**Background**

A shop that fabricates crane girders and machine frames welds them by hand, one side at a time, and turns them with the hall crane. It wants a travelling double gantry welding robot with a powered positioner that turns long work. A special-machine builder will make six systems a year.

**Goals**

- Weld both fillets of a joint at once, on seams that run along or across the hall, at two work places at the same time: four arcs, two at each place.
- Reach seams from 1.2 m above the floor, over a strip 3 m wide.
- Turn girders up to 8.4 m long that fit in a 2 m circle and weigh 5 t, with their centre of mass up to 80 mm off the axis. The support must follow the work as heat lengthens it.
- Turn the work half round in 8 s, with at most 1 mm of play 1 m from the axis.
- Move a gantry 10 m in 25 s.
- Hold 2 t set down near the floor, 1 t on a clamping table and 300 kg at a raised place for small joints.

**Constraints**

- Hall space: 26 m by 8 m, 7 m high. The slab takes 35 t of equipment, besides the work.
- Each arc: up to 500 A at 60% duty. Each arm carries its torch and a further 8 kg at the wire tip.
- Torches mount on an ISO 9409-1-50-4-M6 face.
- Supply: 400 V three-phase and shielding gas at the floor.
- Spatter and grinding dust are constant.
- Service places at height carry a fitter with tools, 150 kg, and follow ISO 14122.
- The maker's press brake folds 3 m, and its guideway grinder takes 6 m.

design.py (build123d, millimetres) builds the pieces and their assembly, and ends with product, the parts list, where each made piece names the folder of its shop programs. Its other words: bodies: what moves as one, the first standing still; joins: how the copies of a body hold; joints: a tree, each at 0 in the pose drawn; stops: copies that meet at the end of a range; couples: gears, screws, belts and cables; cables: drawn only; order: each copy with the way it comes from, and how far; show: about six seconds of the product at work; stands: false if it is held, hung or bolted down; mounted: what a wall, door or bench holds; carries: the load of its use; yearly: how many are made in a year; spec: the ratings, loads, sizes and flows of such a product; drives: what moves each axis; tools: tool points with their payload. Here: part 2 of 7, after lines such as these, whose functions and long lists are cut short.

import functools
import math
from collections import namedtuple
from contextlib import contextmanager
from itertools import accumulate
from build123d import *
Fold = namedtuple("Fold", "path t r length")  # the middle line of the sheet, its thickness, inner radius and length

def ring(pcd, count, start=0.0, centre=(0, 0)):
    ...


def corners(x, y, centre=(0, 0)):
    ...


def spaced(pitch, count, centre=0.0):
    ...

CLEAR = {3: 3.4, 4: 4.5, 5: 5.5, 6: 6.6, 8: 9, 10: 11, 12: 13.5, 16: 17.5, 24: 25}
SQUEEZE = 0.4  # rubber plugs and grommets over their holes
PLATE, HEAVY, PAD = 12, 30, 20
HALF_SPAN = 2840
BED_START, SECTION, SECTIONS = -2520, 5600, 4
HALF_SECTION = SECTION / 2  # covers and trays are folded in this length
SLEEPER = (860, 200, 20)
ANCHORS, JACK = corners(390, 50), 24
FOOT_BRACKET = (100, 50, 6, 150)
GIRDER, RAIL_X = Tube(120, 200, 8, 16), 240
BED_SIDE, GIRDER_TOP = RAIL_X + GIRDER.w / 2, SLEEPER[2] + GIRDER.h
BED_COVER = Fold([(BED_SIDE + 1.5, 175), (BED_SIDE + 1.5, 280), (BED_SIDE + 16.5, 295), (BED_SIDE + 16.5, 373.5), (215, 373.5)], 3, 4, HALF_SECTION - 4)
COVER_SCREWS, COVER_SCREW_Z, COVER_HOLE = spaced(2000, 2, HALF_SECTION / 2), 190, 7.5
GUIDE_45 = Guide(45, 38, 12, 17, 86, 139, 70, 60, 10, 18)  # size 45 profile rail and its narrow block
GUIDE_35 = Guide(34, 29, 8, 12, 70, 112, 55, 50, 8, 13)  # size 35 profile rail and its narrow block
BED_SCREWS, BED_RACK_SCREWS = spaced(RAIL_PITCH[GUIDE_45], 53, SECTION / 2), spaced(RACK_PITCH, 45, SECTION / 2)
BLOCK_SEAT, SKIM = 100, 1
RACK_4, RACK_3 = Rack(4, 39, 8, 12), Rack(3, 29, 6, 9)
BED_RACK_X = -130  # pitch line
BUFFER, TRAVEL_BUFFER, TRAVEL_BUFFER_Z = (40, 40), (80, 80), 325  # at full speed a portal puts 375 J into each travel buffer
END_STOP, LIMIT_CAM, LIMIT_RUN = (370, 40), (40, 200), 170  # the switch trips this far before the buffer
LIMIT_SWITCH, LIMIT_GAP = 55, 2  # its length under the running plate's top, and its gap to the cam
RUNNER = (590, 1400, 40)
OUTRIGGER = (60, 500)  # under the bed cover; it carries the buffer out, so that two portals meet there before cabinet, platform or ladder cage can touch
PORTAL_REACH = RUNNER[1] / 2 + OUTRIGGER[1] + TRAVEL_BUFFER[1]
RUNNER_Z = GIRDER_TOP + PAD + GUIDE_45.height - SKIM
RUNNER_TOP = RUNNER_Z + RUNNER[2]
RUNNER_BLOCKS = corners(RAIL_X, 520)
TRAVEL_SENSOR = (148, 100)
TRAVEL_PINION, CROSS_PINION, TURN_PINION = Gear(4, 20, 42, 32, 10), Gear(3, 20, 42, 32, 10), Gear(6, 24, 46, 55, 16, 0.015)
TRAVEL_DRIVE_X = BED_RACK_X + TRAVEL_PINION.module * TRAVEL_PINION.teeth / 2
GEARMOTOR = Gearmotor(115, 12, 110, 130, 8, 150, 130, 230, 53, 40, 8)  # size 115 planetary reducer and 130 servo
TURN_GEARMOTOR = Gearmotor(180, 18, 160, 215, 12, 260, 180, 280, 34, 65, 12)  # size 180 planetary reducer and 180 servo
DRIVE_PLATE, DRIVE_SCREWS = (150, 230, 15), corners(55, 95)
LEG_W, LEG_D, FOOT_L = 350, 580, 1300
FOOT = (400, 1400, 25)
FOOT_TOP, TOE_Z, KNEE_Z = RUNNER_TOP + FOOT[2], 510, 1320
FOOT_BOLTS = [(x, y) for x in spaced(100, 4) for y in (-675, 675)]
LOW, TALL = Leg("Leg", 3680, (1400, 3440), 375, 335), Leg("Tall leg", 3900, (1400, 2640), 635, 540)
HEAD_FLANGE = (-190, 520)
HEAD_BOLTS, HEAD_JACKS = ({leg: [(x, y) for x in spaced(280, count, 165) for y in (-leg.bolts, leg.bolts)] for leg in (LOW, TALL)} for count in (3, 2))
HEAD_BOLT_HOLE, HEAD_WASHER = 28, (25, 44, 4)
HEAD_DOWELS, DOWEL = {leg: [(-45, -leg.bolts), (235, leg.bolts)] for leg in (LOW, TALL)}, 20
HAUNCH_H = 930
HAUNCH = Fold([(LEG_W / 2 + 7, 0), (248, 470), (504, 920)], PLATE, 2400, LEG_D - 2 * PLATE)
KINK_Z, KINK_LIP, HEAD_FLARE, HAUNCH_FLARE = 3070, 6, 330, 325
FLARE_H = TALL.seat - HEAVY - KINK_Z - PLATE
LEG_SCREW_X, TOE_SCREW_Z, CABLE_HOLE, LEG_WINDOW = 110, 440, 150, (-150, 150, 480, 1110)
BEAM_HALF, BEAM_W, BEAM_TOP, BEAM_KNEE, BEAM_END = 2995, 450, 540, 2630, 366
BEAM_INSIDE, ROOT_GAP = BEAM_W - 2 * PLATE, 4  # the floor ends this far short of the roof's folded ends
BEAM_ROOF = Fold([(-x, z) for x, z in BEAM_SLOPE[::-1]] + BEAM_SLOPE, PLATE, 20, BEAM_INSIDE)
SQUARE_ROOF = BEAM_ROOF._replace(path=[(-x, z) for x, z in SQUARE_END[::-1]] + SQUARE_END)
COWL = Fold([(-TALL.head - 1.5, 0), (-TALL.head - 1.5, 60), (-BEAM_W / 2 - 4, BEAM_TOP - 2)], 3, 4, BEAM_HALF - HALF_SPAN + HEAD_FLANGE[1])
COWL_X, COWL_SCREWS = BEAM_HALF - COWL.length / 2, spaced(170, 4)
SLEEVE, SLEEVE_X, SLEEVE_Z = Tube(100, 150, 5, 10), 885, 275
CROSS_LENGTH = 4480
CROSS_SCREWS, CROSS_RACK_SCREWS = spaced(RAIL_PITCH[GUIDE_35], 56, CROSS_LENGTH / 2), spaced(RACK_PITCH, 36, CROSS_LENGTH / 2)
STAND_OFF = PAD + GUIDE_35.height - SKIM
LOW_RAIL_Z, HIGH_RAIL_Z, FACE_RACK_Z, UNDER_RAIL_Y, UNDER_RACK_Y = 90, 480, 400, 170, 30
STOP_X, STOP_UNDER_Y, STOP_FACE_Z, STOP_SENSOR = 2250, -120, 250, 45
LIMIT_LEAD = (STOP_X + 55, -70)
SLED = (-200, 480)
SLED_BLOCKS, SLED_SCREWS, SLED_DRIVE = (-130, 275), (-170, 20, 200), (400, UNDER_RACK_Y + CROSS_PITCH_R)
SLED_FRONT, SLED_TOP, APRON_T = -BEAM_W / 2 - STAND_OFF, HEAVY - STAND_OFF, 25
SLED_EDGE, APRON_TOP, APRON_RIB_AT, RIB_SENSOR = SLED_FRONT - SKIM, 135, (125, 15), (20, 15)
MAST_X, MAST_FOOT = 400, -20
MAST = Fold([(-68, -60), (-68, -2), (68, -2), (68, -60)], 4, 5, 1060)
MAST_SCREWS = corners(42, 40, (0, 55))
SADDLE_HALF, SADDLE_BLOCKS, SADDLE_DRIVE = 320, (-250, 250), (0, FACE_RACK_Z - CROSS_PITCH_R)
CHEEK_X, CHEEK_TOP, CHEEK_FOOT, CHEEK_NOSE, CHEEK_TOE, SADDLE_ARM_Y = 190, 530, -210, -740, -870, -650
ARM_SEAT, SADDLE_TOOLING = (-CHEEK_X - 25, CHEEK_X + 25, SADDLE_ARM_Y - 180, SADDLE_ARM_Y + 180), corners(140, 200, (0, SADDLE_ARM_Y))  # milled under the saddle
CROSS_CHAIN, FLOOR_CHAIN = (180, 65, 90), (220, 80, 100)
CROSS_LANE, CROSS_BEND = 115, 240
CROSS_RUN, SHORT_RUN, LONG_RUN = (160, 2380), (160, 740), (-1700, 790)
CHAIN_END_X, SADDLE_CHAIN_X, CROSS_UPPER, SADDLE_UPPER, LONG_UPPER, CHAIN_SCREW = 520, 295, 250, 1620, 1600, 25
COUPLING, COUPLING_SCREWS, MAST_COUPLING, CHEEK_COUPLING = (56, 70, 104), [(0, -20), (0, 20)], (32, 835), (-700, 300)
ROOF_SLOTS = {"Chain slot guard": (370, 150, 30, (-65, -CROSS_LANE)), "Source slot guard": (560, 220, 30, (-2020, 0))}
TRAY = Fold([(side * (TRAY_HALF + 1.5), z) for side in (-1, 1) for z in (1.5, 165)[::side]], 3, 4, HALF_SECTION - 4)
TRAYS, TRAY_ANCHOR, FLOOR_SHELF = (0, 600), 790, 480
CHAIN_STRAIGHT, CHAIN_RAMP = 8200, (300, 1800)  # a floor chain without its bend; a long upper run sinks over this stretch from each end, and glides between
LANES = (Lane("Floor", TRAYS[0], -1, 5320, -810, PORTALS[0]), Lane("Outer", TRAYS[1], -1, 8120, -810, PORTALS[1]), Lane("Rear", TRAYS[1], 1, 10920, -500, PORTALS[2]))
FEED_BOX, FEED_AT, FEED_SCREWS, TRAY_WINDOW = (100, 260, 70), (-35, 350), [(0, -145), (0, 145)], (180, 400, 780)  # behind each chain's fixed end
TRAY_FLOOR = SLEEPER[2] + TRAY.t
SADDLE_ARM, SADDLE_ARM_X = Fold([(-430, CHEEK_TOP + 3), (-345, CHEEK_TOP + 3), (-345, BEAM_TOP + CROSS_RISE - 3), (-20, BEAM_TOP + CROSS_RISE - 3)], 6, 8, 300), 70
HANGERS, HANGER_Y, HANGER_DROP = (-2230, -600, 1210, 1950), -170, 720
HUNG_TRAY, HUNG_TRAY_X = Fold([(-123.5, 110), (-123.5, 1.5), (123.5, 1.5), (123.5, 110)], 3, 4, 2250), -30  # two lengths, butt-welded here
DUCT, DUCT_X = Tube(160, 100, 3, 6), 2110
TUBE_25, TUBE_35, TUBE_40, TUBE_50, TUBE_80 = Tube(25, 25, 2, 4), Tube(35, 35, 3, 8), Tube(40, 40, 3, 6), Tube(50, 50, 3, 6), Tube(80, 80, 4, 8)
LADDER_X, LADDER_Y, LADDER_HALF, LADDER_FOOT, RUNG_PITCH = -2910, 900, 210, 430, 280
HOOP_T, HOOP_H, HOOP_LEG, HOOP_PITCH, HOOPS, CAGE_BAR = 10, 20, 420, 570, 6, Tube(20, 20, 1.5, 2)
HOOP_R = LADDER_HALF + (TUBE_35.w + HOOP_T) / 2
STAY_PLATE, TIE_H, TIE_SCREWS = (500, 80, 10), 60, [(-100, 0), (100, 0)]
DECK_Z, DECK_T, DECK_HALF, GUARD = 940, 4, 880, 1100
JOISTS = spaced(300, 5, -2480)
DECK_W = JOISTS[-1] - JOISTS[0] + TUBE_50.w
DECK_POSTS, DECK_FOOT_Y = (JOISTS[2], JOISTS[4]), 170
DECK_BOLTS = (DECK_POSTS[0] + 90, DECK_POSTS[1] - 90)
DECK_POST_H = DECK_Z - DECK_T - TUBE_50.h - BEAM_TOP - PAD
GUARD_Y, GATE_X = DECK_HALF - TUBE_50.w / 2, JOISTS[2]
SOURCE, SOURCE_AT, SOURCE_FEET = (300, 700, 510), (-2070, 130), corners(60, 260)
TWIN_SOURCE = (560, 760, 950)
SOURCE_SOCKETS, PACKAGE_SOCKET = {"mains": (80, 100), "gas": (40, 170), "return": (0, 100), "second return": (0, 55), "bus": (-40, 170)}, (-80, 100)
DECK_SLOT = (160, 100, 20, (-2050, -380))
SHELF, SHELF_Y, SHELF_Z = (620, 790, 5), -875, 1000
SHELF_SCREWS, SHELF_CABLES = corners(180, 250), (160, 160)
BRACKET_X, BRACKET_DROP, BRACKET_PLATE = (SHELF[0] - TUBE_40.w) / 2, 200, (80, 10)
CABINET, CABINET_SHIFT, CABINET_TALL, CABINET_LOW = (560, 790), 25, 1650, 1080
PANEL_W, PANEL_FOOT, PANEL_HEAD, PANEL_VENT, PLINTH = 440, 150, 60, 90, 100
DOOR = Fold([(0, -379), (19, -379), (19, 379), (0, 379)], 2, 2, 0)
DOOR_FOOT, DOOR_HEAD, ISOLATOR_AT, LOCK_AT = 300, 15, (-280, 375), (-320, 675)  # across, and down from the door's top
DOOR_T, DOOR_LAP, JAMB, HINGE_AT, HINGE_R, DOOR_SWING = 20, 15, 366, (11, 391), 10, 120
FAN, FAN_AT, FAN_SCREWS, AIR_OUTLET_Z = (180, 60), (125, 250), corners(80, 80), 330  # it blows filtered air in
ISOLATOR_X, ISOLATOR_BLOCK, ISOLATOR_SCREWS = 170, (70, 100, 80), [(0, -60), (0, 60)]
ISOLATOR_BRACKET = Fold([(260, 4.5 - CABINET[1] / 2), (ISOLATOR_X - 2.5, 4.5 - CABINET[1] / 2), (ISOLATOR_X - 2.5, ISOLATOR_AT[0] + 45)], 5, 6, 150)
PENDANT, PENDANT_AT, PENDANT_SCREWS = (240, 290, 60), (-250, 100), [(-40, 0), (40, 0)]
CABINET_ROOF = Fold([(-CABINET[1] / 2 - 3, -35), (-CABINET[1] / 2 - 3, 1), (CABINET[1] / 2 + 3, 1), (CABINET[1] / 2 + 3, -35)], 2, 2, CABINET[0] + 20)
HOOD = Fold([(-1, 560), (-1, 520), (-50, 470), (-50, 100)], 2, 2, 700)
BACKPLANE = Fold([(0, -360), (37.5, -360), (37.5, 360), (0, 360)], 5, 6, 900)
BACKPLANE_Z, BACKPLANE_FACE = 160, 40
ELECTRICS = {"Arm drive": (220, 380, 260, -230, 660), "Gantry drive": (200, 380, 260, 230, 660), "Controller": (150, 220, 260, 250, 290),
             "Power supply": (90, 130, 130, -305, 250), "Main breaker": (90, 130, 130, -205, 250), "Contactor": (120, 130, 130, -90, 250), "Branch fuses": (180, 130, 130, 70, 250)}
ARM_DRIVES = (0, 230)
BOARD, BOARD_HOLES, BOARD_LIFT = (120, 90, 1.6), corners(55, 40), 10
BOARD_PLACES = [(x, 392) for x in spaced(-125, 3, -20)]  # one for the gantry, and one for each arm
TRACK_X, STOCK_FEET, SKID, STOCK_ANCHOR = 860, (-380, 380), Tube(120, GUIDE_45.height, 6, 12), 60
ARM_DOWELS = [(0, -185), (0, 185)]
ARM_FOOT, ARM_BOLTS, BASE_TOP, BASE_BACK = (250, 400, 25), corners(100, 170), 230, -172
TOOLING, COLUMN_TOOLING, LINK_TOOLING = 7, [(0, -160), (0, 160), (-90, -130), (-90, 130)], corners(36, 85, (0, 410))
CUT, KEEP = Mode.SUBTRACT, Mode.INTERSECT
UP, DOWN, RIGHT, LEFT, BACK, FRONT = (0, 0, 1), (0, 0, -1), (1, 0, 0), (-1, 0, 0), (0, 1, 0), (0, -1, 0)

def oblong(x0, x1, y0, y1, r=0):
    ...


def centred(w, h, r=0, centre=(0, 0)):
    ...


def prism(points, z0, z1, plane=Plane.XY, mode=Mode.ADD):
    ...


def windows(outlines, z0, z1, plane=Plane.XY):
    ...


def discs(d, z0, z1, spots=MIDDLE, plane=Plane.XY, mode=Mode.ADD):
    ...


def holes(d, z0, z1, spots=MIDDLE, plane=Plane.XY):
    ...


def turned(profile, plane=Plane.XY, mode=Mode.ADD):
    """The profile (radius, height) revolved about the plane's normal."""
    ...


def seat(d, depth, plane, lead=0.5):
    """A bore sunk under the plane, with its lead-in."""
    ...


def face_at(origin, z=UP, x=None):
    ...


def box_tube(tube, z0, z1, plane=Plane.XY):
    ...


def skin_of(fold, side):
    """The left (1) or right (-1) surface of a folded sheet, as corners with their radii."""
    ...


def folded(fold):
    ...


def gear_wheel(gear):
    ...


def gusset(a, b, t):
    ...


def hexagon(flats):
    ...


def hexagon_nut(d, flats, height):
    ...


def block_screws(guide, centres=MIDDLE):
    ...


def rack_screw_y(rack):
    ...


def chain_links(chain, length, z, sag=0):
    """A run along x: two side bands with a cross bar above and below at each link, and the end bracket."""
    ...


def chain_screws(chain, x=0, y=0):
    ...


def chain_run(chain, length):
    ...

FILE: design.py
def chain_bend(chain, length, radius, sag=0):
    """The upper run and the bend, down to where it meets the lying run."""
    w, h, pitch = chain
    hub = face_at((length, 0, radius), FRONT)
    with BuildPart() as bend:
        turned(oblong(radius - h, radius, -w / 2, w / 2), hub)
        turned(oblong(radius - h + 6, radius - 6, 14 - w / 2, w / 2 - 14), hub, CUT)
        step = math.degrees(pitch / (radius - h / 2))
        windows([[ring(20, 1, a)[0], ring(3 * radius, 1, a - step / 3)[0], ring(3 * radius, 1, a + step / 3)[0]] for a in (90 - step * (k + 0.5) for k in range(int(150 / step)))], 14 - w / 2, w / 2 - 14, hub)
        windows([oblong(-radius, 0, -radius, radius), oblong(0, radius, -radius, h + 0.5 - radius)], -w, w, hub)
        chain_links(chain, length, 2 * radius - h, sag)
    return bend.part


def make_cross_chain_run():
    return chain_run(CROSS_CHAIN, CROSS_RUN[1] - CROSS_RUN[0])


def make_short_chain_run():
    return chain_run(CROSS_CHAIN, SHORT_RUN[1] - SHORT_RUN[0])


def make_cross_chain_bend():
    return chain_bend(CROSS_CHAIN, CROSS_UPPER, CROSS_BEND)


def make_long_chain_run():
    return chain_run(CROSS_CHAIN, LONG_RUN[1] - LONG_RUN[0])


def make_long_chain_bend():
    return chain_bend(CROSS_CHAIN, LONG_UPPER, CROSS_BEND)


def make_saddle_chain_bend():
    return chain_bend(CROSS_CHAIN, SADDLE_UPPER, CROSS_BEND)


FLOOR_BEND = (FLOOR_SHELF + FLOOR_CHAIN[1] - TRAY_FLOOR) / 2


def upper_run(lane):
    """Its length, the radius of its bend, and how far it sinks."""
    length = (CHAIN_STRAIGHT + lane.way * (lane.anchor - lane.portal - lane.end)) / 2
    return length, FLOOR_BEND, (2 * (FLOOR_BEND - FLOOR_CHAIN[1]) - 0.5) * (length > 2 * CHAIN_RAMP[1])


def lying_run(lane):
    return chain_run(FLOOR_CHAIN, CHAIN_STRAIGHT - upper_run(lane)[0] + 150)


def make_floor_chain_run():
    return lying_run(LANES[0])


def make_floor_chain_bend():
    return chain_bend(FLOOR_CHAIN, *upper_run(LANES[0]))


def make_outer_chain_run():
    return lying_run(LANES[1])


def make_outer_chain_bend():
    return chain_bend(FLOOR_CHAIN, *upper_run(LANES[1]))


def make_rear_chain_run():
    return lying_run(LANES[2])


def make_rear_chain_bend():
    return chain_bend(FLOOR_CHAIN, *upper_run(LANES[2]))


def make_hose_coupling():
    with BuildPart() as coupling:
        prism(centred(*COUPLING[:2], 6), 0, COUPLING[2])
        holes(6, 0, 14, COUPLING_SCREWS)
    return coupling.part


def make_feed_box():
    w, length, h = FEED_BOX
    with BuildPart() as box:
        prism(centred(40, length + 60, 6), 0, 6)
        prism(centred(w, length, 8), 0, h)
        holes(CLEAR[6], 0, 6, FEED_SCREWS)
    return box.part


def edge_guard(w, h, r, t):
    with BuildPart() as guard:
        prism(centred(w, h, r), -t, 0)
        prism(centred(w + 16, h + 16, r + 8), 0, 2)
        windows([centred(w - 4, h - 4, r - 2)], -t, 2)
    return guard.part


def make_chain_slot_guard():
    return edge_guard(*ROOF_SLOTS["Chain slot guard"][:3], PLATE)


def make_source_slot_guard():
    return edge_guard(*ROOF_SLOTS["Source slot guard"][:3], PLATE)


def make_deck_slot_guard():
    return edge_guard(*DECK_SLOT[:3], DECK_T)


def make_cable_entry():
    """Each cable is pushed through its membrane, which closes round it."""
    with BuildPart() as entry:
        add(edge_guard(*SHELF_CABLES, 20, 8))
        prism(centred(*SHELF_CABLES, 20), 0, 2)
    return entry.part


def make_lead_grommet():
    with BuildPart() as grommet:
        turned([(5, -PLATE), (11 + SQUEEZE / 2, -PLATE), (11 + SQUEEZE / 2, 0), (14, 0), (14, 2), (5, 2)])
    return grommet.part


# Beds

def make_sleeper():
    with BuildPart() as sleeper:
        prism(centred(*SLEEPER[:2], 10), 0, SLEEPER[2])
        holes(JACK, 0, SLEEPER[2], ANCHORS)
    return sleeper.part


def make_girder():
    with BuildPart() as girder:
        box_tube(GIRDER, 0, SECTION)
        holes(6, 0, GIRDER.w, [(COVER_SCREW_Z - GIRDER_TOP + GIRDER.h / 2, start + z) for start in (0, HALF_SECTION) for z in COVER_SCREWS], Plane.YZ)
    return girder.part


def make_foot_bracket():
    w, h, wall, length = FOOT_BRACKET
    with BuildPart() as bracket:
        prism(oblong(-w / 2, w / 2, 0, h), 0, length)
        prism(oblong(wall - w / 2, w / 2 - wall, wall, h), 0, length, mode=CUT)
    return bracket.part


def tapped_bar(length, y0, y1, t, screw, spots):
    """Flat bar. Once the weldment is stress-relieved, its seats are ground in one pass on the guideway grinder, and drilled in line."""
    with BuildPart() as bar:
        prism(oblong(0, length, y0, y1), -t, 0)
        holes(screw, -t, 0, spots)
    return bar.part


def make_travel_rail_pad():
    return tapped_bar(SECTION, -35, 35, PAD, GUIDE_45.screw, [(x, 0) for x in BED_SCREWS])


def make_travel_rack_pad():
    back = GIRDER.w / 2 - RAIL_X - BED_RACK_X
    return tapped_bar(SECTION, back, back + 40, 40, RACK_4.screw, [(x, rack_screw_y(RACK_4)) for x in BED_RACK_SCREWS])


def make_bed_cover():
    with BuildPart() as cover:
        folded(BED_COVER)
        holes(COVER_HOLE, BED_SIDE, BED_SIDE + BED_COVER.t, [(COVER_SCREW_Z, z - 2) for z in COVER_SCREWS], Plane.YZ)
    return cover.part


def make_end_stop():
    with BuildPart() as stop:
        prism(oblong(-GIRDER.w / 2, GIRDER.w / 2, SLEEPER[2], END_STOP[0], 10), 0, END_STOP[1])
    return stop.part


def make_limit_cam():
    with BuildPart() as cam:
        prism(centred(*LIMIT_CAM, 0, (-LIMIT_CAM[0] / 2, 0)), 180, RUNNER_TOP - LIMIT_SWITCH - LIMIT_GAP)
    return cam.part


def behind_anchor(lane, distance):
    return lane.anchor - lane.way * distance


def tray_screws(lane):
    """Across the tray and along the bed: two for the chain's fixed end, and two for its feed box."""
    return [(x, behind_anchor(lane, -y)) for y, x in chain_screws(FLOOR_CHAIN)] + [(FEED_AT[0], behind_anchor(lane, FEED_AT[1]) + y) for _, y in FEED_SCREWS]


def make_chain_tray():
    station = lambda y: HALF_SECTION - 2 - (y - BED_START) % HALF_SECTION
    with BuildPart() as tray:
        folded(TRAY)
        holes(7, -TRAY.t, 0, [(x, station(y)) for lane in LANES for x, y in tray_screws(lane)], Plane.XZ)
        windows([centred(*TRAY_WINDOW[:2], 20, (0, station(behind_anchor(lane, TRAY_WINDOW[2])))) for lane in LANES], -TRAY.t, 0, Plane.XZ)
    return tray.part


def make_tray_foot():
    with BuildPart() as foot:
        prism(oblong(SLEEPER[0] / 2, TRAY_ANCHOR + 30, -30, 30), 0, SLEEPER[2])
        holes(JACK, 0, SLEEPER[2], [(TRAY_ANCHOR, 0)])
    return foot.part


def make_tray_bracket():
    with BuildPart() as bracket:
        gusset(40, 130, 6)
    return bracket.part


def make_glide_bar():
    return cut_tube(TUBE_25, HALF_SECTION - 4)


# Running gear

def buffer_seat(end):
    return face_at((RAIL_X, end * (PORTAL_REACH - TRAVEL_BUFFER[1]), TRAVEL_BUFFER_Z - RUNNER_Z), (0, end, 0))


def make_running_plate():
    w, length, t = RUNNER
    with BuildPart() as plate:
        prism(centred(w, length, 20), 0, t)
        prism(centred(OUTRIGGER[0], length + 2 * OUTRIGGER[1], 0, (RAIL_X, 0)), 0, t)
        windows([centred(w, BLOCK_SEAT, 0, (0, y)) for _, y in RUNNER_BLOCKS[:2]], 0, SKIM)
        windows([centred(145, 145, 12, (TRAVEL_DRIVE_X, 0))], 0, t)
        windows([centred(50, 200, 12, (TRAVEL_DRIVE_X, 0))], 0, t)  # passes the motor's socket
        holes(CLEAR[GUIDE_45.block_screw], 0, t, block_screws(GUIDE_45, RUNNER_BLOCKS))
        holes(CLEAR[10], 0, t, [(TRAVEL_DRIVE_X + x, y) for x, y in DRIVE_SCREWS])
        holes(16, 0, t, FOOT_BOLTS)
        holes(12, 0, t, [TRAVEL_SENSOR])
        for end in (-1, 1):
            holes(12, -24, 0, plane=buffer_seat(end))
    return plate.part


def make_drive_plate():
    t = DRIVE_PLATE[2]
    with BuildPart() as plate:
        prism(centred(*DRIVE_PLATE[:2], 10), 0, t)
        seat(GEARMOTOR.spigot, t, face_at((0, 0, 0), DOWN))
        holes(GEARMOTOR.screw, 0, t, ring(GEARMOTOR.pcd, 4, 45))
        holes(10, 0, t, DRIVE_SCREWS)
    return plate.part


def make_travel_pinion():
    with BuildPart() as pinion:
        gear_wheel(TRAVEL_PINION)
    return pinion.part


def make_cross_pinion():
    with BuildPart() as pinion:
        gear_wheel(CROSS_PINION)
    return pinion.part


def make_turn_pinion():
    with BuildPart() as pinion:
        gear_wheel(TURN_PINION)
    return pinion.part


def end_washer(unit):
    with BuildPart() as washer:
        discs(unit.collar, 0, unit.washer)
        holes(CLEAR[10], 0, unit.washer)
    return washer.part


def make_pinion_washer():
    return end_washer(GEARMOTOR)


def make_large_pinion_washer():
    return end_washer(TURN_GEARMOTOR)


# Legs

def leg_fold(leg):
    waist, toe = (LEG_D - PLATE) / 2, (FOOT_L - PLATE) / 2
    return Fold([(toe, FOOT_TOP), (toe, TOE_Z), (waist, KNEE_Z), (waist, KINK_Z if leg is TALL else leg.seat - HEAVY)], PLATE, 20, LEG_W - 2 * PLATE)


FLARE = math.atan2((FOOT_L - LEG_D) / 2, KNEE_Z - TOE_Z)
BRACKET_Z = SHELF_Z - TUBE_40.h / 2
# where the bracket's top rails meet their plate on the leg's slope
BRACKET_ROOT = (FOOT_L - PLATE) / 2 - (BRACKET_Z - TOE_Z) * math.tan(FLARE) + (PLATE / 2 + BRACKET_PLATE[1]) / math.cos(FLARE)


def leg_side(leg, window):
    edge = skin_of(leg_fold(leg), -1)
    with BuildPart() as side:
        prism(edge + [(-p[0], *p[1:]) for p in edge[::-1]], 0, PLATE)
        if window:
            windows([oblong(*LEG_WINDOW, 25)], 0, PLATE)
    return side.part


def leg_face(leg):
    fold = leg_fold(leg)
    across = [fold.length / 2 - LEG_SCREW_X, fold.length / 2 + LEG_SCREW_X]
    with BuildPart() as face:
        folded(fold)
        holes(12, 0, FOOT_L, [(y, z) for y in (TOE_SCREW_Z, *leg.stays) for z in across], Plane.YZ)
        holes(12, -30, 0, [(z, 0) for z in across], face_at((BRACKET_ROOT, BRACKET_Z, 0), (math.cos(FLARE), math.sin(FLARE), 0), UP))
    return face.part


def make_leg_inner_side():
    return leg_side(LOW, True)


def make_leg_outer_side():
    return leg_side(LOW, False)


def make_leg_face():
    return leg_face(LOW)


def make_tall_leg_inner_side():
    return leg_side(TALL, True)


def make_tall_leg_outer_side():
    return leg_side(TALL, False)


def make_tall_leg_face():
    return leg_face(TALL)


def make_leg_diaphragm():
    with BuildPart() as diaphragm:
        prism(centred(LEG_W - 2 * PLATE, LEG_D - 2 * PLATE, 15), 0, 10)
        holes(CABLE_HOLE, 0, 10)
    return diaphragm.part


def make_foot_flange():
    with BuildPart() as flange:
        prism(centred(*FOOT[:2], 10), 0, FOOT[2])
        windows([centred(LEG_W - 2 * PLATE, 400, 20)], 0, FOOT[2])
        holes(CLEAR[16], 0, FOOT[2], FOOT_BOLTS)
    return flange.part


def joint_flange(leg, bolt):
    """The leg's holes are marked through from the beam after welding; the dowels' are reamed through both once the portal runs true."""
    prism(oblong(*HEAD_FLANGE, -leg.head, leg.head, 10), 0, HEAVY)
    holes(CABLE_HOLE, 0, HEAVY)
    holes(bolt, 0, HEAVY, HEAD_BOLTS[leg])
    holes(DOWEL, 0, HEAVY, HEAD_DOWELS[leg])


def make_head_flange():
    with BuildPart() as flange:
        joint_flange(LOW, 24)
    return flange.part


def make_wide_head_flange():
    with BuildPart() as flange:
        joint_flange(TALL, 24)
    return flange.part


def make_beam_flange():
    with BuildPart() as flange:
        joint_flange(LOW, HEAD_BOLT_HOLE)
        holes(16, 0, HEAVY, HEAD_JACKS[LOW])  # jack screws level the beam for shimming
    return flange.part


def make_wide_beam_flange():
    with BuildPart() as flange:
        joint_flange(TALL, HEAD_BOLT_HOLE)
        holes(16, 0, HEAVY, HEAD_JACKS[TALL])
        for y in (-TALL.head, TALL.head - 16):
            holes(8, y, y + 16, [(HALF_SPAN - COWL_X + x, HEAVY / 2) for x in COWL_SCREWS], Plane.XZ)
    return flange.part


def make_kink_plate():
    with BuildPart() as plate:
        prism(oblong(-LEG_W / 2 - KINK_LIP, LEG_W / 2 + PLATE + KINK_LIP, -LEG_D / 2 - KINK_LIP, LEG_D / 2 + KINK_LIP, KINK_LIP), 0, PLATE)
        holes(CABLE_HOLE, 0, PLATE)
    return plate.part


def make_flare_side():
    with BuildPart() as side:
        prism([(-LEG_D / 2, 0), (LEG_D / 2, 0), (LEG_D / 2 + HEAD_FLARE, FLARE_H), (-LEG_D / 2 - HEAD_FLARE, FLARE_H)], 0, PLATE)
    return side.part


def flare_plate(width, flare):
    """It leans out between the kink plate and the head flange."""
    with BuildPart() as plate:
        prism(oblong(0, int(math.hypot(flare, FLARE_H) - PLATE * flare / FLARE_H), -width / 2, width / 2), 0, PLATE)
    return plate.part


def make_flare_face():
    return flare_plate(LEG_W - 2 * PLATE, HEAD_FLARE)


def make_straight_haunch():
    return flare_plate(LEG_D - 2 * PLATE, HAUNCH_FLARE)


def make_straight_cheek():
    with BuildPart() as cheek:
        prism([(0, 0), (PLATE, 0), (PLATE + HAUNCH_FLARE, FLARE_H), (0, FLARE_H)], 0, PLATE)
    return cheek.part


def make_haunch_cheek():
    edge = skin_of(HAUNCH, -1)
    with BuildPart() as cheek:
        prism([(LEG_W / 2, edge[0][1]), *edge, (edge[-1][0], HAUNCH_H), (LEG_W / 2, HAUNCH_H)], 0, PLATE)
    return cheek.part


def make_haunch_plate():
    with BuildPart() as plate:
        folded(HAUNCH)
    return plate.part


def make_head_rib():
    with BuildPart() as rib:
        gusset(75, 160, PLATE)
    return rib.part


# Beam

def make_beam_web():
    with BuildPart() as web:
        prism(skin_of(BEAM_ROOF, 1), 0, PLATE)
        windows([centred(SLEEVE.w - 2 * SLEEVE.wall, SLEEVE.h - 2 * SLEEVE.wall, 6, (x, SLEEVE_Z)) for x in (-SLEEVE_X, SLEEVE_X)], 0, PLATE)
    return web.part


def make_plain_web():
    with BuildPart() as web:
        prism(skin_of(SQUARE_ROOF, 1), 0, PLATE)
    return web.part


def beam_roof(fold):
    top = face_at((0, BEAM_TOP, BEAM_INSIDE / 2), BACK)
    runs = [(CROSS_RUN[0], -CROSS_LANE), (LONG_RUN[0], CROSS_LANE)]
    with BuildPart() as roof:
        folded(fold)
        holes(12, -PLATE, 0, [(x, y) for x in DECK_BOLTS for y in (-DECK_FOOT_Y, DECK_FOOT_Y)], top)
        holes(6, -PLATE, 0, [p for run in runs for p in chain_screws(CROSS_CHAIN, *run)], top)
        windows([centred(*slot) for slot in ROOF_SLOTS.values()], -PLATE, 0, top)
    return roof.part


def make_beam_roof():
    return beam_roof(BEAM_ROOF)


def make_square_roof():
    return beam_roof(SQUARE_ROOF)


def make_beam_cowl():
    with BuildPart() as cowl:
        folded(COWL)
        holes(CLEAR[8], -TALL.head - COWL.t, -TALL.head, [(HEAVY / 2, COWL.length / 2 + x) for x in COWL_SCREWS], Plane.YZ)
    return cowl.part


def make_cowl_gusset():
    _, knee, tip = skin_of(COWL._replace(t=COWL.t + 1), -1)
    with BuildPart() as rib:
        prism([(-BEAM_W / 2, HEAVY), (-BEAM_W / 2, tip[1]), tip, knee, (knee[0], HEAVY)], 0, PLATE)
    return rib.part


def hanger_screws(x=0, y=0):
    return [(x - 55, y), (x + 55, y)]


def make_beam_floor():
    with BuildPart() as floor:
        prism(centred(2 * (BEAM_HALF - PLATE - ROOT_GAP), BEAM_INSIDE), 0, PLATE)
        holes(CABLE_HOLE, 0, PLATE, [(-HALF_SPAN, 0), (HALF_SPAN, 0)])
        holes(12, 0, PLATE, [p for x in HANGERS for p in hanger_screws(x, HANGER_Y)])
        holes(22, 0, PLATE, [(end * LIMIT_LEAD[0], LIMIT_LEAD[1]) for end in (-1, 1)])  # limit switch leads
    return floor.part


def make_beam_diaphragm():
    with BuildPart() as diaphragm:
        prism(oblong(-BEAM_INSIDE / 2, BEAM_INSIDE / 2, HEAVY + PLATE, BEAM_TOP - PLATE, 15), 0, 10)
        windows([oblong(-160, 160, 100, 470, 50)], 0, 10)
    return diaphragm.part


def make_lifting_sleeve():
    with BuildPart() as sleeve:
        box_tube(SLEEVE, 0, BEAM_INSIDE)
    return sleeve.part


def make_beam_gusset():
    with BuildPart() as rib:
        gusset(LOW.head - BEAM_W / 2 - 10, 480, PLATE)
    return rib.part


def make_end_gusset():
    with BuildPart() as rib:
        gusset(LOW.head - BEAM_W / 2 - 10, 320, PLATE)
    return rib.part


def make_cross_rail_pad():
    return tapped_bar(CROSS_LENGTH, -30, 30, PAD, GUIDE_35.screw, [(x, 0) for x in CROSS_SCREWS])


def make_cross_rack_pad():
    return tapped_bar(CROSS_LENGTH, -40, 0, PAD, RACK_3.screw, [(x, rack_screw_y(RACK_3)) for x in CROSS_RACK_SCREWS])


def make_cross_stop():
    reach = STAND_OFF + HEAVY / 2
    with BuildPart() as stop:
        prism([(-70, 0), (70, 0), (70, reach + 30, 15), (-30, reach + 30, 15)], 0, PAD)
        holes(10, 0, PAD, [(0, reach)])
        holes(12, 0, PAD, [(STOP_SENSOR, reach)])
    return stop.part


# Carriage under the beam

def arm_dowels(middle):
    return [(y, middle + x) for x, y in ARM_DOWELS]


SLED_BUFFER = face_at((SLED[1], -80, HEAVY / 2), RIGHT)  # where two carriages share a beam
APRON_SEATS = [(SLED_TOP - HEAVY, SLED_TOP + 2), (LOW_RAIL_Z - BLOCK_SEAT / 2, APRON_TOP)]


def make_sled_plate():
    with BuildPart() as plate:
        prism(oblong(*SLED, SLED_EDGE, BEAM_W / 2), 0, HEAVY)
        windows([centred(BLOCK_SEAT, 2 * BEAM_W, 0, (x, 0)) for x in SLED_BLOCKS], HEAVY - SKIM, HEAVY)
        holes(10, -20, 0, plane=SLED_BUFFER)
        holes(CLEAR[8], 0, HEAVY, block_screws(GUIDE_35, [(x, UNDER_RAIL_Y) for x in SLED_BLOCKS]))
        holes(16, 0, HEAVY, [(y, x) for x, y in ARM_BOLTS])
        holes(8, 0, HEAVY, arm_dowels(0))
        holes(80, 0, HEAVY, [SLED_DRIVE])
        holes(CLEAR[10], 0, HEAVY, [(SLED_DRIVE[0] + x, SLED_DRIVE[1] + y) for x, y in DRIVE_SCREWS])
        holes(12, -25, 0, [(x, HEAVY / 2) for x in SLED_SCREWS], Plane.XZ.offset(-SLED_EDGE))
    return plate.part


def make_sled_apron():
    with BuildPart() as apron:
        prism([(SLED[0], SLED_TOP - HEAVY), (SLED[1], SLED_TOP - HEAVY), (SLED[1], APRON_TOP, 8), (SLED[0] + 20, APRON_TOP, 8)], 0, APRON_T)
        windows([oblong(*SLED, *band) for band in APRON_SEATS], 0, SKIM)
        holes(CLEAR[8], 0, APRON_T, block_screws(GUIDE_35, [(x, LOW_RAIL_Z) for x in SLED_BLOCKS]))
        holes(CLEAR[12], 0, APRON_T, [(x, SLED_TOP - HEAVY / 2) for x in SLED_SCREWS])
        holes(10, 0, APRON_T, [(MAST_X + x, z) for x, z in MAST_SCREWS])
    return apron.part


def make_apron_rib():
    with BuildPart() as rib:
        gusset(40, APRON_TOP - APRON_RIB_AT[1], PLATE)
        holes(12, 0, PLATE, [RIB_SENSOR])
    return rib.part


def make_cable_mast():
    with BuildPart() as mast:
        folded(MAST)
        holes(CLEAR[10], 0, MAST.t, [(x, z - MAST_FOOT) for x, z in MAST_SCREWS], Plane.XZ)
        holes(CLEAR[6], 0, MAST.t, [(MAST_COUPLING[0], MAST_COUPLING[1] + z - MAST_FOOT) for _, z in COUPLING_SCREWS], Plane.XZ)
    return mast.part


def mast_shelf(lane):
    root, edge = SLED_FRONT - APRON_T, lane + CROSS_CHAIN[0] / 2
    with BuildPart() as shelf:
        prism([(MAST_X - 60, root), (MAST_X + 60, root), (CHAIN_END_X + 110, -215, 10), (CHAIN_END_X + 110, edge, 10), (MAST_X + 40, edge, 10)], 0, 6)
        holes(6, 0, 6, chain_screws(CROSS_CHAIN, CHAIN_END_X, lane))
    return shelf.part


def make_mast_shelf():
    return mast_shelf(-CROSS_LANE)


def make_long_mast_shelf():
    return mast_shelf(CROSS_LANE)


def make_mast_gusset():
    with BuildPart() as rib:
        gusset(260, 110, 6)
    return rib.part


# Carriage on the beam's face

SADDLE_FACE = SLED_FRONT - HEAVY
SADDLE_PADS = [(x, z) for x in SADDLE_BLOCKS for z in (LOW_RAIL_Z, HIGH_RAIL_Z)]


def make_saddle_plate():
    with BuildPart() as plate:
        prism(oblong(-SADDLE_HALF, SADDLE_HALF, HEAVY, BEAM_TOP, 10), 0, HEAVY)
        windows([centred(BLOCK_SEAT, 2 * BEAM_TOP, 0, (x, 0)) for x in SADDLE_BLOCKS], 0, SKIM)
        holes(CLEAR[8], 0, HEAVY, block_screws(GUIDE_35, SADDLE_PADS))
        holes(80, 0, HEAVY, [SADDLE_DRIVE])
        holes(CLEAR[10], 0, HEAVY, [(x, SADDLE_DRIVE[1] + y) for x, y in DRIVE_SCREWS])
    return plate.part


def make_saddle_cheek():
    with BuildPart() as cheek:
        prism([(SADDLE_FACE, CHEEK_FOOT), (SADDLE_FACE, CHEEK_TOP), (CHEEK_NOSE, CHEEK_TOP, 30), (CHEEK_TOE, CHEEK_FOOT)], 0, PLATE)
        holes(CLEAR[6], 0, PLATE, [(CHEEK_COUPLING[0], CHEEK_COUPLING[1] + z) for _, z in COUPLING_SCREWS])
    return cheek.part


def make_saddle_foot():
    with BuildPart() as foot:
        prism(oblong(-CHEEK_X - 25, CHEEK_X + 25, CHEEK_TOE, SADDLE_FACE, 10), 0, HEAVY)
        windows([oblong(*ARM_SEAT)], 0, SKIM)
        holes(TOOLING, 0, HEAVY, SADDLE_TOOLING)
        holes(16, 0, HEAVY, [(y, SADDLE_ARM_Y + x) for x, y in ARM_BOLTS])
        holes(8, 0, HEAVY, arm_dowels(SADDLE_ARM_Y))
    return foot.part


def make_saddle_panel():
    with BuildPart() as panel:
        prism(oblong(-CHEEK_X, CHEEK_X, 0, 380), 0, 6)
    return panel.part


def make_saddle_rib():
    with BuildPart() as rib:
        gusset(SADDLE_HALF - CHEEK_X - PLATE - 8, 250, PLATE)
    return rib.part


def make_saddle_chain_arm():
    with BuildPart() as arm:
        folded(SADDLE_ARM)
        holes(6, -3, 3, [(y, -x) for x, y in chain_screws(CROSS_CHAIN, SADDLE_CHAIN_X - SADDLE_ARM_X, -CROSS_LANE)], face_at((0, SADDLE_ARM.path[-1][1], 0), BACK))
    return arm.part


# Hanging frame

def cut_tube(tube, length):
    with BuildPart() as piece:
        box_tube(tube, 0, length)
    return piece.part


def make_hanger_pad():
    with BuildPart() as pad:
        prism(centred(150, 70, 8), 0, 10)
        holes(CLEAR[12], 0, 10, hanger_screws())
    return pad.part


def make_hanger_post():
    return cut_tube(TUBE_50, HANGER_DROP)


def make_hanger_arm():
    return cut_tube(TUBE_50, 270)


def make_hung_tray():
    with BuildPart() as tray:
        folded(HUNG_TRAY)
    return tray.part


def make_hung_duct():
    return cut_tube(DUCT, HANGER_DROP - 50)


# Ladder and platform

def make_stile():
    return cut_tube(TUBE_35, LOW.seat + DECK_Z + GUARD - LADDER_FOOT)


def make_tall_stile():
    return cut_tube(TUBE_35, TALL.seat + DECK_Z + GUARD - LADDER_FOOT)


def make_stile_foot():
    with BuildPart() as foot:
        prism(centred(70, 110, 10), -6, 0)
    return foot.part


def make_rung():
    return cut_tube(TUBE_25, 2 * LADDER_HALF - TUBE_35.w)


def make_step_plate():
    with BuildPart() as step:
        prism(centred(2 * LADDER_HALF - TUBE_35.w - 4, 70, 6), 0, 4)
    return step.part


def make_hoop():
    with BuildPart() as hoop:
        for r, mode in ((HOOP_R + HOOP_T / 2, Mode.ADD), (HOOP_R - HOOP_T / 2, CUT)):
            prism([(-r, -HOOP_LEG), (r, -HOOP_LEG), (r, r, r), (-r, r, r)], -HOOP_H / 2, HOOP_H / 2, mode=mode)
    return hoop.part


def make_cage_bar():
    return cut_tube(CAGE_BAR, HOOP_PITCH * (HOOPS - 1) + HOOP_H)


def make_ladder_stay():
    return cut_tube(TUBE_25, LADDER_Y - TUBE_35.h / 2 - LEG_D / 2 - STAY_PLATE[2])


def make_stay_plate():
    with BuildPart() as plate:
        prism(centred(STAY_PLATE[0], STAY_PLATE[1], 10), 0, STAY_PLATE[2])
        holes(CLEAR[12], 0, STAY_PLATE[2], [(-HALF_SPAN - LADDER_X + x, 0) for x in (-LEG_SCREW_X, LEG_SCREW_X)])
    return plate.part


def make_stay_gusset():
    with BuildPart() as rib:
        gusset(150, 110, 4)
    return rib.part


def make_ladder_tie():
    with BuildPart() as tie:
        prism(centred(2 * LADDER_HALF - TUBE_35.w, TIE_H), 0, PAD)
        holes(CLEAR[12], 0, PAD, TIE_SCREWS)
    return tie.part


def make_ladder_lug():
    with BuildPart() as lug:
        prism(centred(260, TIE_H), -PAD, 0)
        holes(12, -PAD, 0, TIE_SCREWS)
    return lug.part


def make_platform_foot():
    with BuildPart() as foot:
        prism(oblong(DECK_POSTS[0] - 50, DECK_POSTS[1] + 50, -35, 35), 0, PAD)
        holes(CLEAR[12], 0, PAD, [(x, 0) for x in DECK_BOLTS])
    return foot.part


def make_platform_post():
    return cut_tube(TUBE_50, DECK_POST_H)


def make_platform_gusset():
    with BuildPart() as rib:
        gusset(430, DECK_POST_H - 10, 8)
    return rib.part


def make_joist():
    return cut_tube(TUBE_50, 2 * (DECK_HALF - TUBE_50.w))


def make_end_joist():
    return cut_tube(TUBE_50, DECK_W)


def make_nogging():
    return cut_tube(TUBE_50, JOISTS[1] - JOISTS[0] - TUBE_50.w)


def make_deck():
    with BuildPart() as deck:
        prism(centred(JOISTS[-1] - JOISTS[0] - TUBE_40.w, 2 * GUARD_Y - TUBE_40.w, 6, (JOISTS[2], 0)), 0, DECK_T)
        holes(CLEAR[8], 0, DECK_T, [(SOURCE_AT[0] + x, SOURCE_AT[1] + y) for x, y in SOURCE_FEET])
        windows([centred(*DECK_SLOT)], 0, DECK_T)
    return deck.part


def make_guard_post():
    return cut_tube(TUBE_40, GUARD + DECK_T)


def make_side_rail():
    return cut_tube(TUBE_40, 2 * GUARD_Y - TUBE_40.w)


def make_end_rail():
    return cut_tube(TUBE_40, JOISTS[-1] - JOISTS[0] - TUBE_40.w)


def make_gate_rail():
    return cut_tube(TUBE_40, JOISTS[-1] - GATE_X - TUBE_40.w)


def make_baluster():
    return cut_tube(TUBE_25, GUARD + DECK_T - TUBE_40.h)

def make_welding_source():
    w, length, h = SOURCE
    with BuildPart() as source:
        prism([(-length / 2, 0), (length / 2, 0), (length / 2, h, 60), (-length / 2, h, 60)], -w / 2, w / 2, Plane.YZ)
        windows([centred(w - 80, 50, 6, (0, h - 95))], length / 2 - 4, length, Plane.XZ)  # control panel
        for end in (FRONT, BACK):
            for seam in (oblong(-w, 3 - w / 2, 0, h), oblong(w / 2 - 3, w, 0, h), oblong(-w, w, h - 3, h)):  # between cover and end frame
                windows([seam], end[1] * (length / 2 - 70), end[1] * (length / 2 - 65), Plane.XZ)
            windows([centred(w - 80, 12, 0, (0, z)) for z in spaced(28, 6)], length / 2 - 5, length, face_at((0, 0, 300), end))  # louvres
        discs(36, 0, length / 2 + 25, SOURCE_SOCKETS.values(), Plane.XZ)
        discs(60, 0, length / 2 + 25, [PACKAGE_SOCKET], Plane.XZ)
        holes(8, 0, 16, SOURCE_FEET)
    return source.part


def make_twin_source():
    w, length, h = TWIN_SOURCE
    with BuildPart() as source:
        prism(centred(w, length, 20), 0, h)
        discs(110, 0, w / 2 + 12, [(-140, 680), (140, 680)], Plane.YZ)  # meters
        discs(36, 0, w / 2 + 25, SOURCE_SOCKETS.values(), Plane.YZ)
        discs(60, 0, w / 2 + 25, [PACKAGE_SOCKET], Plane.YZ)
        windows([centred(length - 120, 12, 0, (0, z)) for z in spaced(30, 6, 400)], w / 2 - 5, w, Plane.YZ)
        holes(8, 0, 16, SHELF_SCREWS)
    return source.part


# Cabinets and their brackets

BRACKET_FRONT = SHELF_Y - SHELF[1] / 2 + TUBE_40.w
STRUT_RUN, STRUT_RISE = -BRACKET_FRONT - FOOT_L / 2 - BRACKET_PLATE[1], SHELF_Z - BRACKET_DROP - 10 - TOE_SCREW_Z
STRUT_SLOPE = math.atan2(STRUT_RISE, STRUT_RUN)
UPRIGHT_Y, UPRIGHT_FOOT, UPRIGHT_TIE_Z = -(FOOT_L + BRACKET_PLATE[1]) / 2, TOE_SCREW_Z + BRACKET_PLATE[0] / 2, 700


def bracket_plate(reach):
    h, t = BRACKET_PLATE
    with BuildPart() as plate:
        prism(oblong(-SHELF[0] / 2 - 10, reach, -h / 2, h / 2), 0, t)
        holes(CLEAR[12], 0, t, [(-LEG_SCREW_X, 0), (LEG_SCREW_X, 0)])
    return plate.part


def make_bracket_plate():
    return bracket_plate(SHELF[0] / 2 + 10)


def make_tow_bar():
    return bracket_plate(TRAYS[1] + FLOOR_CHAIN[0] / 2)


def make_chain_shelf():
    with BuildPart() as shelf:
        prism(oblong(-150, 60, -FLOOR_CHAIN[0] / 2, FLOOR_CHAIN[0] / 2, 5), 0, 10)
        holes(6, 0, 10, chain_screws(FLOOR_CHAIN))
    return shelf.part


def make_bracket_rail():
    with BuildPart() as rail:
        box_tube(TUBE_40, -40, -BRACKET_FRONT - BRACKET_ROOT)
        split(bisect_by=Plane((0, 0, 0), z_dir=(0, math.sin(FLARE), math.cos(FLARE))))
    return rail.part


def make_bracket_strut():
    length, square = math.hypot(STRUT_RUN, STRUT_RISE), (0, -math.sin(STRUT_SLOPE), math.cos(STRUT_SLOPE))
    with BuildPart() as strut:
        box_tube(TUBE_40, -40, length + 40)
        split(bisect_by=Plane((0, 0, 0), z_dir=square))
        split(bisect_by=Plane((0, 0, length), z_dir=square), keep=Keep.BOTTOM)
    return strut.part


def make_bracket_front():
    return cut_tube(TUBE_40, SHELF[0])


def make_bracket_tie():
    return cut_tube(TUBE_40, SHELF[0] - 2 * TUBE_40.w)


def make_bracket_post():
    return cut_tube(TUBE_40, BRACKET_DROP)


def make_bracket_upright():
    return cut_tube(TUBE_40, SHELF_Z - TUBE_40.h - UPRIGHT_FOOT)


def make_shelf():
    with BuildPart() as shelf:
        prism(centred(*SHELF[:2], 6), 0, SHELF[2])
        windows([centred(*SHELF_CABLES, 20), centred(290, 360, 20, (0, SHELF[1] / 2))], 0, SHELF[2])
        holes(CLEAR[8], 0, SHELF[2], SHELF_SCREWS)
    return shelf.part


def make_cabinet_floor():
    with BuildPart() as floor:
        prism(centred(CABINET[0] - 4, CABINET[1] - 4, 4), 0, 8)
        windows([centred(*SHELF_CABLES, 20, (-CABINET_SHIFT, 0))], 0, 8)
        holes(8, 0, 8, [(x - CABINET_SHIFT, y) for x, y in SHELF_SCREWS])
    return floor.part


def shell_fold(height):
    x, y = CABINET[0] / 2 - 1, CABINET[1] / 2 - 1
    return Fold([(x, -JAMB), (x, -y), (-x, -y), (-x, y), (x, y), (x, JAMB)], 2, 2, height)


def panel_screws(height):
    return [(x, z) for x in (15 - PANEL_W / 2, PANEL_W / 2 - 15) for z in (PANEL_FOOT + 15, (PANEL_FOOT + height - PANEL_HEAD) / 2, height - PANEL_HEAD - 15)]


def fan_wall(height):
    return face_at((FAN_AT[0], CABINET[1] / 2, height - FAN_AT[1]), BACK)


def cabinet_shell(height):
    with BuildPart() as shell:
        folded(shell_fold(height))
        windows([oblong(30 - PANEL_W / 2, PANEL_W / 2 - 30, PANEL_FOOT + 30, height - PANEL_HEAD - 10, 10)], 0, CABINET[1], Plane.XZ)
        holes(CLEAR[5], 0, CABINET[1], panel_screws(height), Plane.XZ)
        windows([centred(FAN[0] - 40, 10, 4, (0, z)) for z in spaced(14, 11)], -2, 0, fan_wall(height))
        holes(CLEAR[5], -2, 0, FAN_SCREWS, fan_wall(height))
        windows([centred(500, 10, 4, (0, z)) for z in spaced(30, 6, AIR_OUTLET_Z)], -CABINET[0], 0, Plane.YZ)  # air outlet under the hood
    return shell.part


def cabinet_panel(height):
    with BuildPart() as panel:
        prism(oblong(-PANEL_W / 2, PANEL_W / 2, PANEL_FOOT, height - PANEL_HEAD, 6), 0, 2)
        windows([centred(8, 26, 0, (x, height - PANEL_VENT)) for x in spaced(20, 18)], 0, 2)
        holes(CLEAR[5], 0, 2, panel_screws(height))
    return panel.part


def door_fold(height):
    return DOOR._replace(length=height - DOOR_FOOT - DOOR_HEAD)


def cabinet_door(height):
    fold = door_fold(height)
    with BuildPart() as door:
        folded(fold)
        holes(22.5, 0, 30, [(y, fold.length - drop) for y, drop in (ISOLATOR_AT, LOCK_AT)], Plane.YZ)  # IEC 60947-5-1 holes
    return door.part


def make_tall_cabinet_shell():
    return cabinet_shell(CABINET_TALL)


def make_tall_cabinet_panel():
    return cabinet_panel(CABINET_TALL)


def make_tall_cabinet_door():
    return cabinet_door(CABINET_TALL)


def make_cabinet_shell():
    return cabinet_shell(CABINET_LOW)


def make_cabinet_panel():
    return cabinet_panel(CABINET_LOW)


def make_cabinet_door():
    return cabinet_door(CABINET_LOW)


def door_seal(height):
    """Foam 25 thick, drawn as the shut door squeezes it"""
    length = door_fold(height).length
    with BuildPart() as seal:
        prism(oblong(-JAMB - 10, JAMB + 10, -length, 0), -DOOR_T, -DOOR.t)
        windows([oblong(-JAMB, JAMB, 10 - length, -10)], -DOOR_T, 0)
    return seal.part


def make_tall_cabinet_seal():
    return door_seal(CABINET_TALL)


def make_cabinet_seal():
    return door_seal(CABINET_LOW)


def make_cabinet_sill():
    with BuildPart() as sill:
        prism(oblong(-JAMB, JAMB, 0, DOOR_FOOT + DOOR_LAP), -2, 0)
        holes(CLEAR[5], -2, 0, [(PENDANT_AT[0] + y, PENDANT_AT[1]) for y, _ in PENDANT_SCREWS])
    return sill.part


def make_cabinet_lintel():
    with BuildPart() as lintel:
        prism(oblong(-JAMB, JAMB, -DOOR_HEAD - DOOR_LAP, 0), -2, 0)
    return lintel.part


def make_cabinet_fan():
    with BuildPart() as fan:
        prism(centred(FAN[0], FAN[0], 6), 0, FAN[1])
        holes(5, 0, 10, FAN_SCREWS)
    return fan.part


def make_cabinet_roof():
    with BuildPart() as roof:
        folded(CABINET_ROOF)
        windows([centred(12, 8, 0, (-20, z)) for z in spaced(20, 20, CABINET_ROOF.length / 2)], -CABINET[1], CABINET[1], Plane.YZ)
    return roof.part


def make_cabinet_hood():
    with BuildPart() as hood:
        folded(HOOD)
    return hood.part


def plinth_fold():
    x, y = CABINET[0] / 2, CABINET[1] / 2 + 1
    return Fold([(x, -y), (-x - 1, -y), (-x - 1, y), (x, y)], 2, 4, PLINTH)


def make_cabinet_plinth():
    with BuildPart() as plinth:
        folded(plinth_fold())
    return plinth.part


def filter_mat(w, h, t):
    with BuildPart() as mat:
        prism(centred(w, h, 4), 0, t)
    return mat.part


def make_outlet_filter():
    return filter_mat(540, 200, 20)


def make_vent_filter():
    return filter_mat(364, 36, 12)


def unit_screws(name):
    return [(0, side * (ELECTRICS[name][1] / 2 + 12)) for side in (-1, 1)]


def unit_places(arms):
    return [(name, size[3] + x, size[4]) for name, size in ELECTRICS.items() for x in ARM_DRIVES[:arms if name == "Arm drive" else 1]]


def make_backplane():
    with BuildPart() as plane:
        folded(BACKPLANE)
        holes(5, 20, BACKPLANE_FACE, [(x + y, level + z) for name, x, level in unit_places(len(ARM_DRIVES)) for y, z in unit_screws(name)], Plane.YZ)
        holes(3, 20, BACKPLANE_FACE, [(x + y, level + z) for x, level in BOARD_PLACES for y, z in BOARD_HOLES], Plane.YZ)
    return plane.part


def electric_unit(name):
    w, h, depth = ELECTRICS[name][:3]
    with BuildPart() as unit:
        prism(centred(w, h + 44), 0, 3)
        prism(centred(w, h, 4), 3, depth)
        prism(centred(w - 20, 24, 0, (0, 25 - h / 2)), depth, depth + 15)  # plug row
        holes(CLEAR[5], 0, 3, unit_screws(name))
    return unit.part


def make_arm_drive():
    return electric_unit("Arm drive")


def make_gantry_drive():
    return electric_unit("Gantry drive")


def make_controller():
    return electric_unit("Controller")


def make_power_supply():
    return electric_unit("Power supply")


def make_main_breaker():
    return electric_unit("Main breaker")


def make_branch_fuses():
    return electric_unit("Branch fuses")


def make_contactor():
    return electric_unit("Contactor")


def make_isolator_bracket():
    with BuildPart() as bracket:
        folded(ISOLATOR_BRACKET)
        holes(5, 0, ISOLATOR_X, [(ISOLATOR_AT[0], ISOLATOR_BRACKET.length / 2 + z) for _, z in ISOLATOR_SCREWS], Plane.YZ)
    return bracket.part


def make_isolator_block():
    """Its shaft reaches into the knob on the door, and holds the door shut until it is turned off. Square and catch are drawn round"""
    w, h, depth = ISOLATOR_BLOCK
    with BuildPart() as block:
        prism(centred(w, h + 40), 0, 3)
        prism(centred(w, h, 4), 3, depth)
        discs(10, depth, CABINET[0] / 2 + DOOR_T - ISOLATOR_X - 4)
        holes(CLEAR[5], 0, 3, ISOLATOR_SCREWS)
    return block.part


def make_isolator():
    with BuildPart() as plate:
        discs(22, -16, 0)
        prism(centred(90, 90, 8), 0, 14)
        holes(16, -16, 14)
    return plate.part


def make_isolator_knob():
    with BuildPart() as knob:
        discs(15.9, -16, 14)
        prism(centred(20, 100, 8), 14, 50)
        holes(11, -16, 0)
    return knob.part


def make_isolator_nut():
    return hexagon_nut(22, 27, 6)


def hinge_leaf(z, wing, dog):
    """A barrel with its welding wing, and the dog that ends the door's swing."""
    discs(2 * HINGE_R, z, z + 40)
    prism(wing, z, z + 40)
    fan = [ring(2, 1, dog[0] + (dog[1] - dog[0]) * k / 4)[0] for k in range(5)]
    prism([(r * x, r * y) for r, way in ((HINGE_R - 0.1, 1), (HINGE_R / 2 + 0.3, -1)) for x, y in fan[::way]], 40, 46)


def make_hinge_pin():
    with BuildPart() as leaf:
        hinge_leaf(0, oblong(-HINGE_AT[0], 0, -9, -1), (2 * DOOR_SWING, 350))
        discs(HINGE_R - 0.05, 40, 75)
    return leaf.part


def make_hinge_eye():
    with BuildPart() as leaf:
        hinge_leaf(46, oblong(-4, 6, DOOR.path[-1][1] + DOOR.t / 2 - HINGE_AT[1], 0), (0, DOOR_SWING))
        holes(HINGE_R, 46, 78)
    return leaf.part


def make_lock_barrel():
    with BuildPart() as barrel:
        turned([(6, -14), (11, -14), (11, 0), (16, 0), (16, 6), (6, 6)])
    return barrel.part


def make_lock_nut():
    return hexagon_nut(22, 27, 5)


def make_lock_handle():
    with BuildPart() as handle:
        discs(11.9, -DOOR_T - 2, 6)
        discs(8, -DOOR_T - 12, 0)
        prism([(6, 14), (36, 14, 6), (36, -100, 4), (24, -100, 4), (24, -14), (6, -14)], -11, 11, Plane.ZY)
    return handle.part


def make_lock_cam():
    """Its ramps draw the door 8 onto the seal; it reaches 14 behind the jamb. Its square drive and screw are drawn as one thread"""
    with BuildPart() as cam:
        prism([(-27, -10), (27, -10), (27, -8), (3, 0), (-3, 0), (-27, -8)], -JAMB - LOCK_AT[0] - 14, 0, Plane.YZ)
        discs(22, -10, 0)
        holes(8, -10, 0)
    return cam.part


def make_pendant_holder():
    with BuildPart() as holder:
        prism(centred(110, 60, 6), 0, 3)
        prism([(3, 30), (60, 30), (200, -90, 10), (200, -230, 10), (60, -230, 10), (60, -30), (3, -30)], -3, 0, Plane.ZY)
        holes(CLEAR[5], 0, 3, PENDANT_SCREWS)
    return holder.part


def make_teach_pendant():
    w, h, t = PENDANT
    with BuildPart() as pendant:
        prism(centred(w, h, 70), 0, t)
        windows([centred(w - 110, h - 110, 4, (0, -15))], t - 3, t)  # screen
        discs(36, t, t + 22, [(30, h / 2 - 32)])  # stop button
    return pendant.part


def make_brake_board():
    with BuildPart() as board:
        prism(centred(*BOARD[:2]), 0, BOARD[2])
        holes(3.2, 0, BOARD[2], BOARD_HOLES)
    return board.part


def make_board_spacer():
    with BuildPart() as spacer:
        prism(hexagon(5.5), 0, BOARD_LIFT)
        discs(3, -6, 0)
        holes(3, 3, BOARD_LIFT)
    return spacer.part


# Positioner

STOCK_BLOCKS = corners(TRACK_X, STOCK_FEET[1]) + [(TRACK_X, 0)]  # the last is the clamp
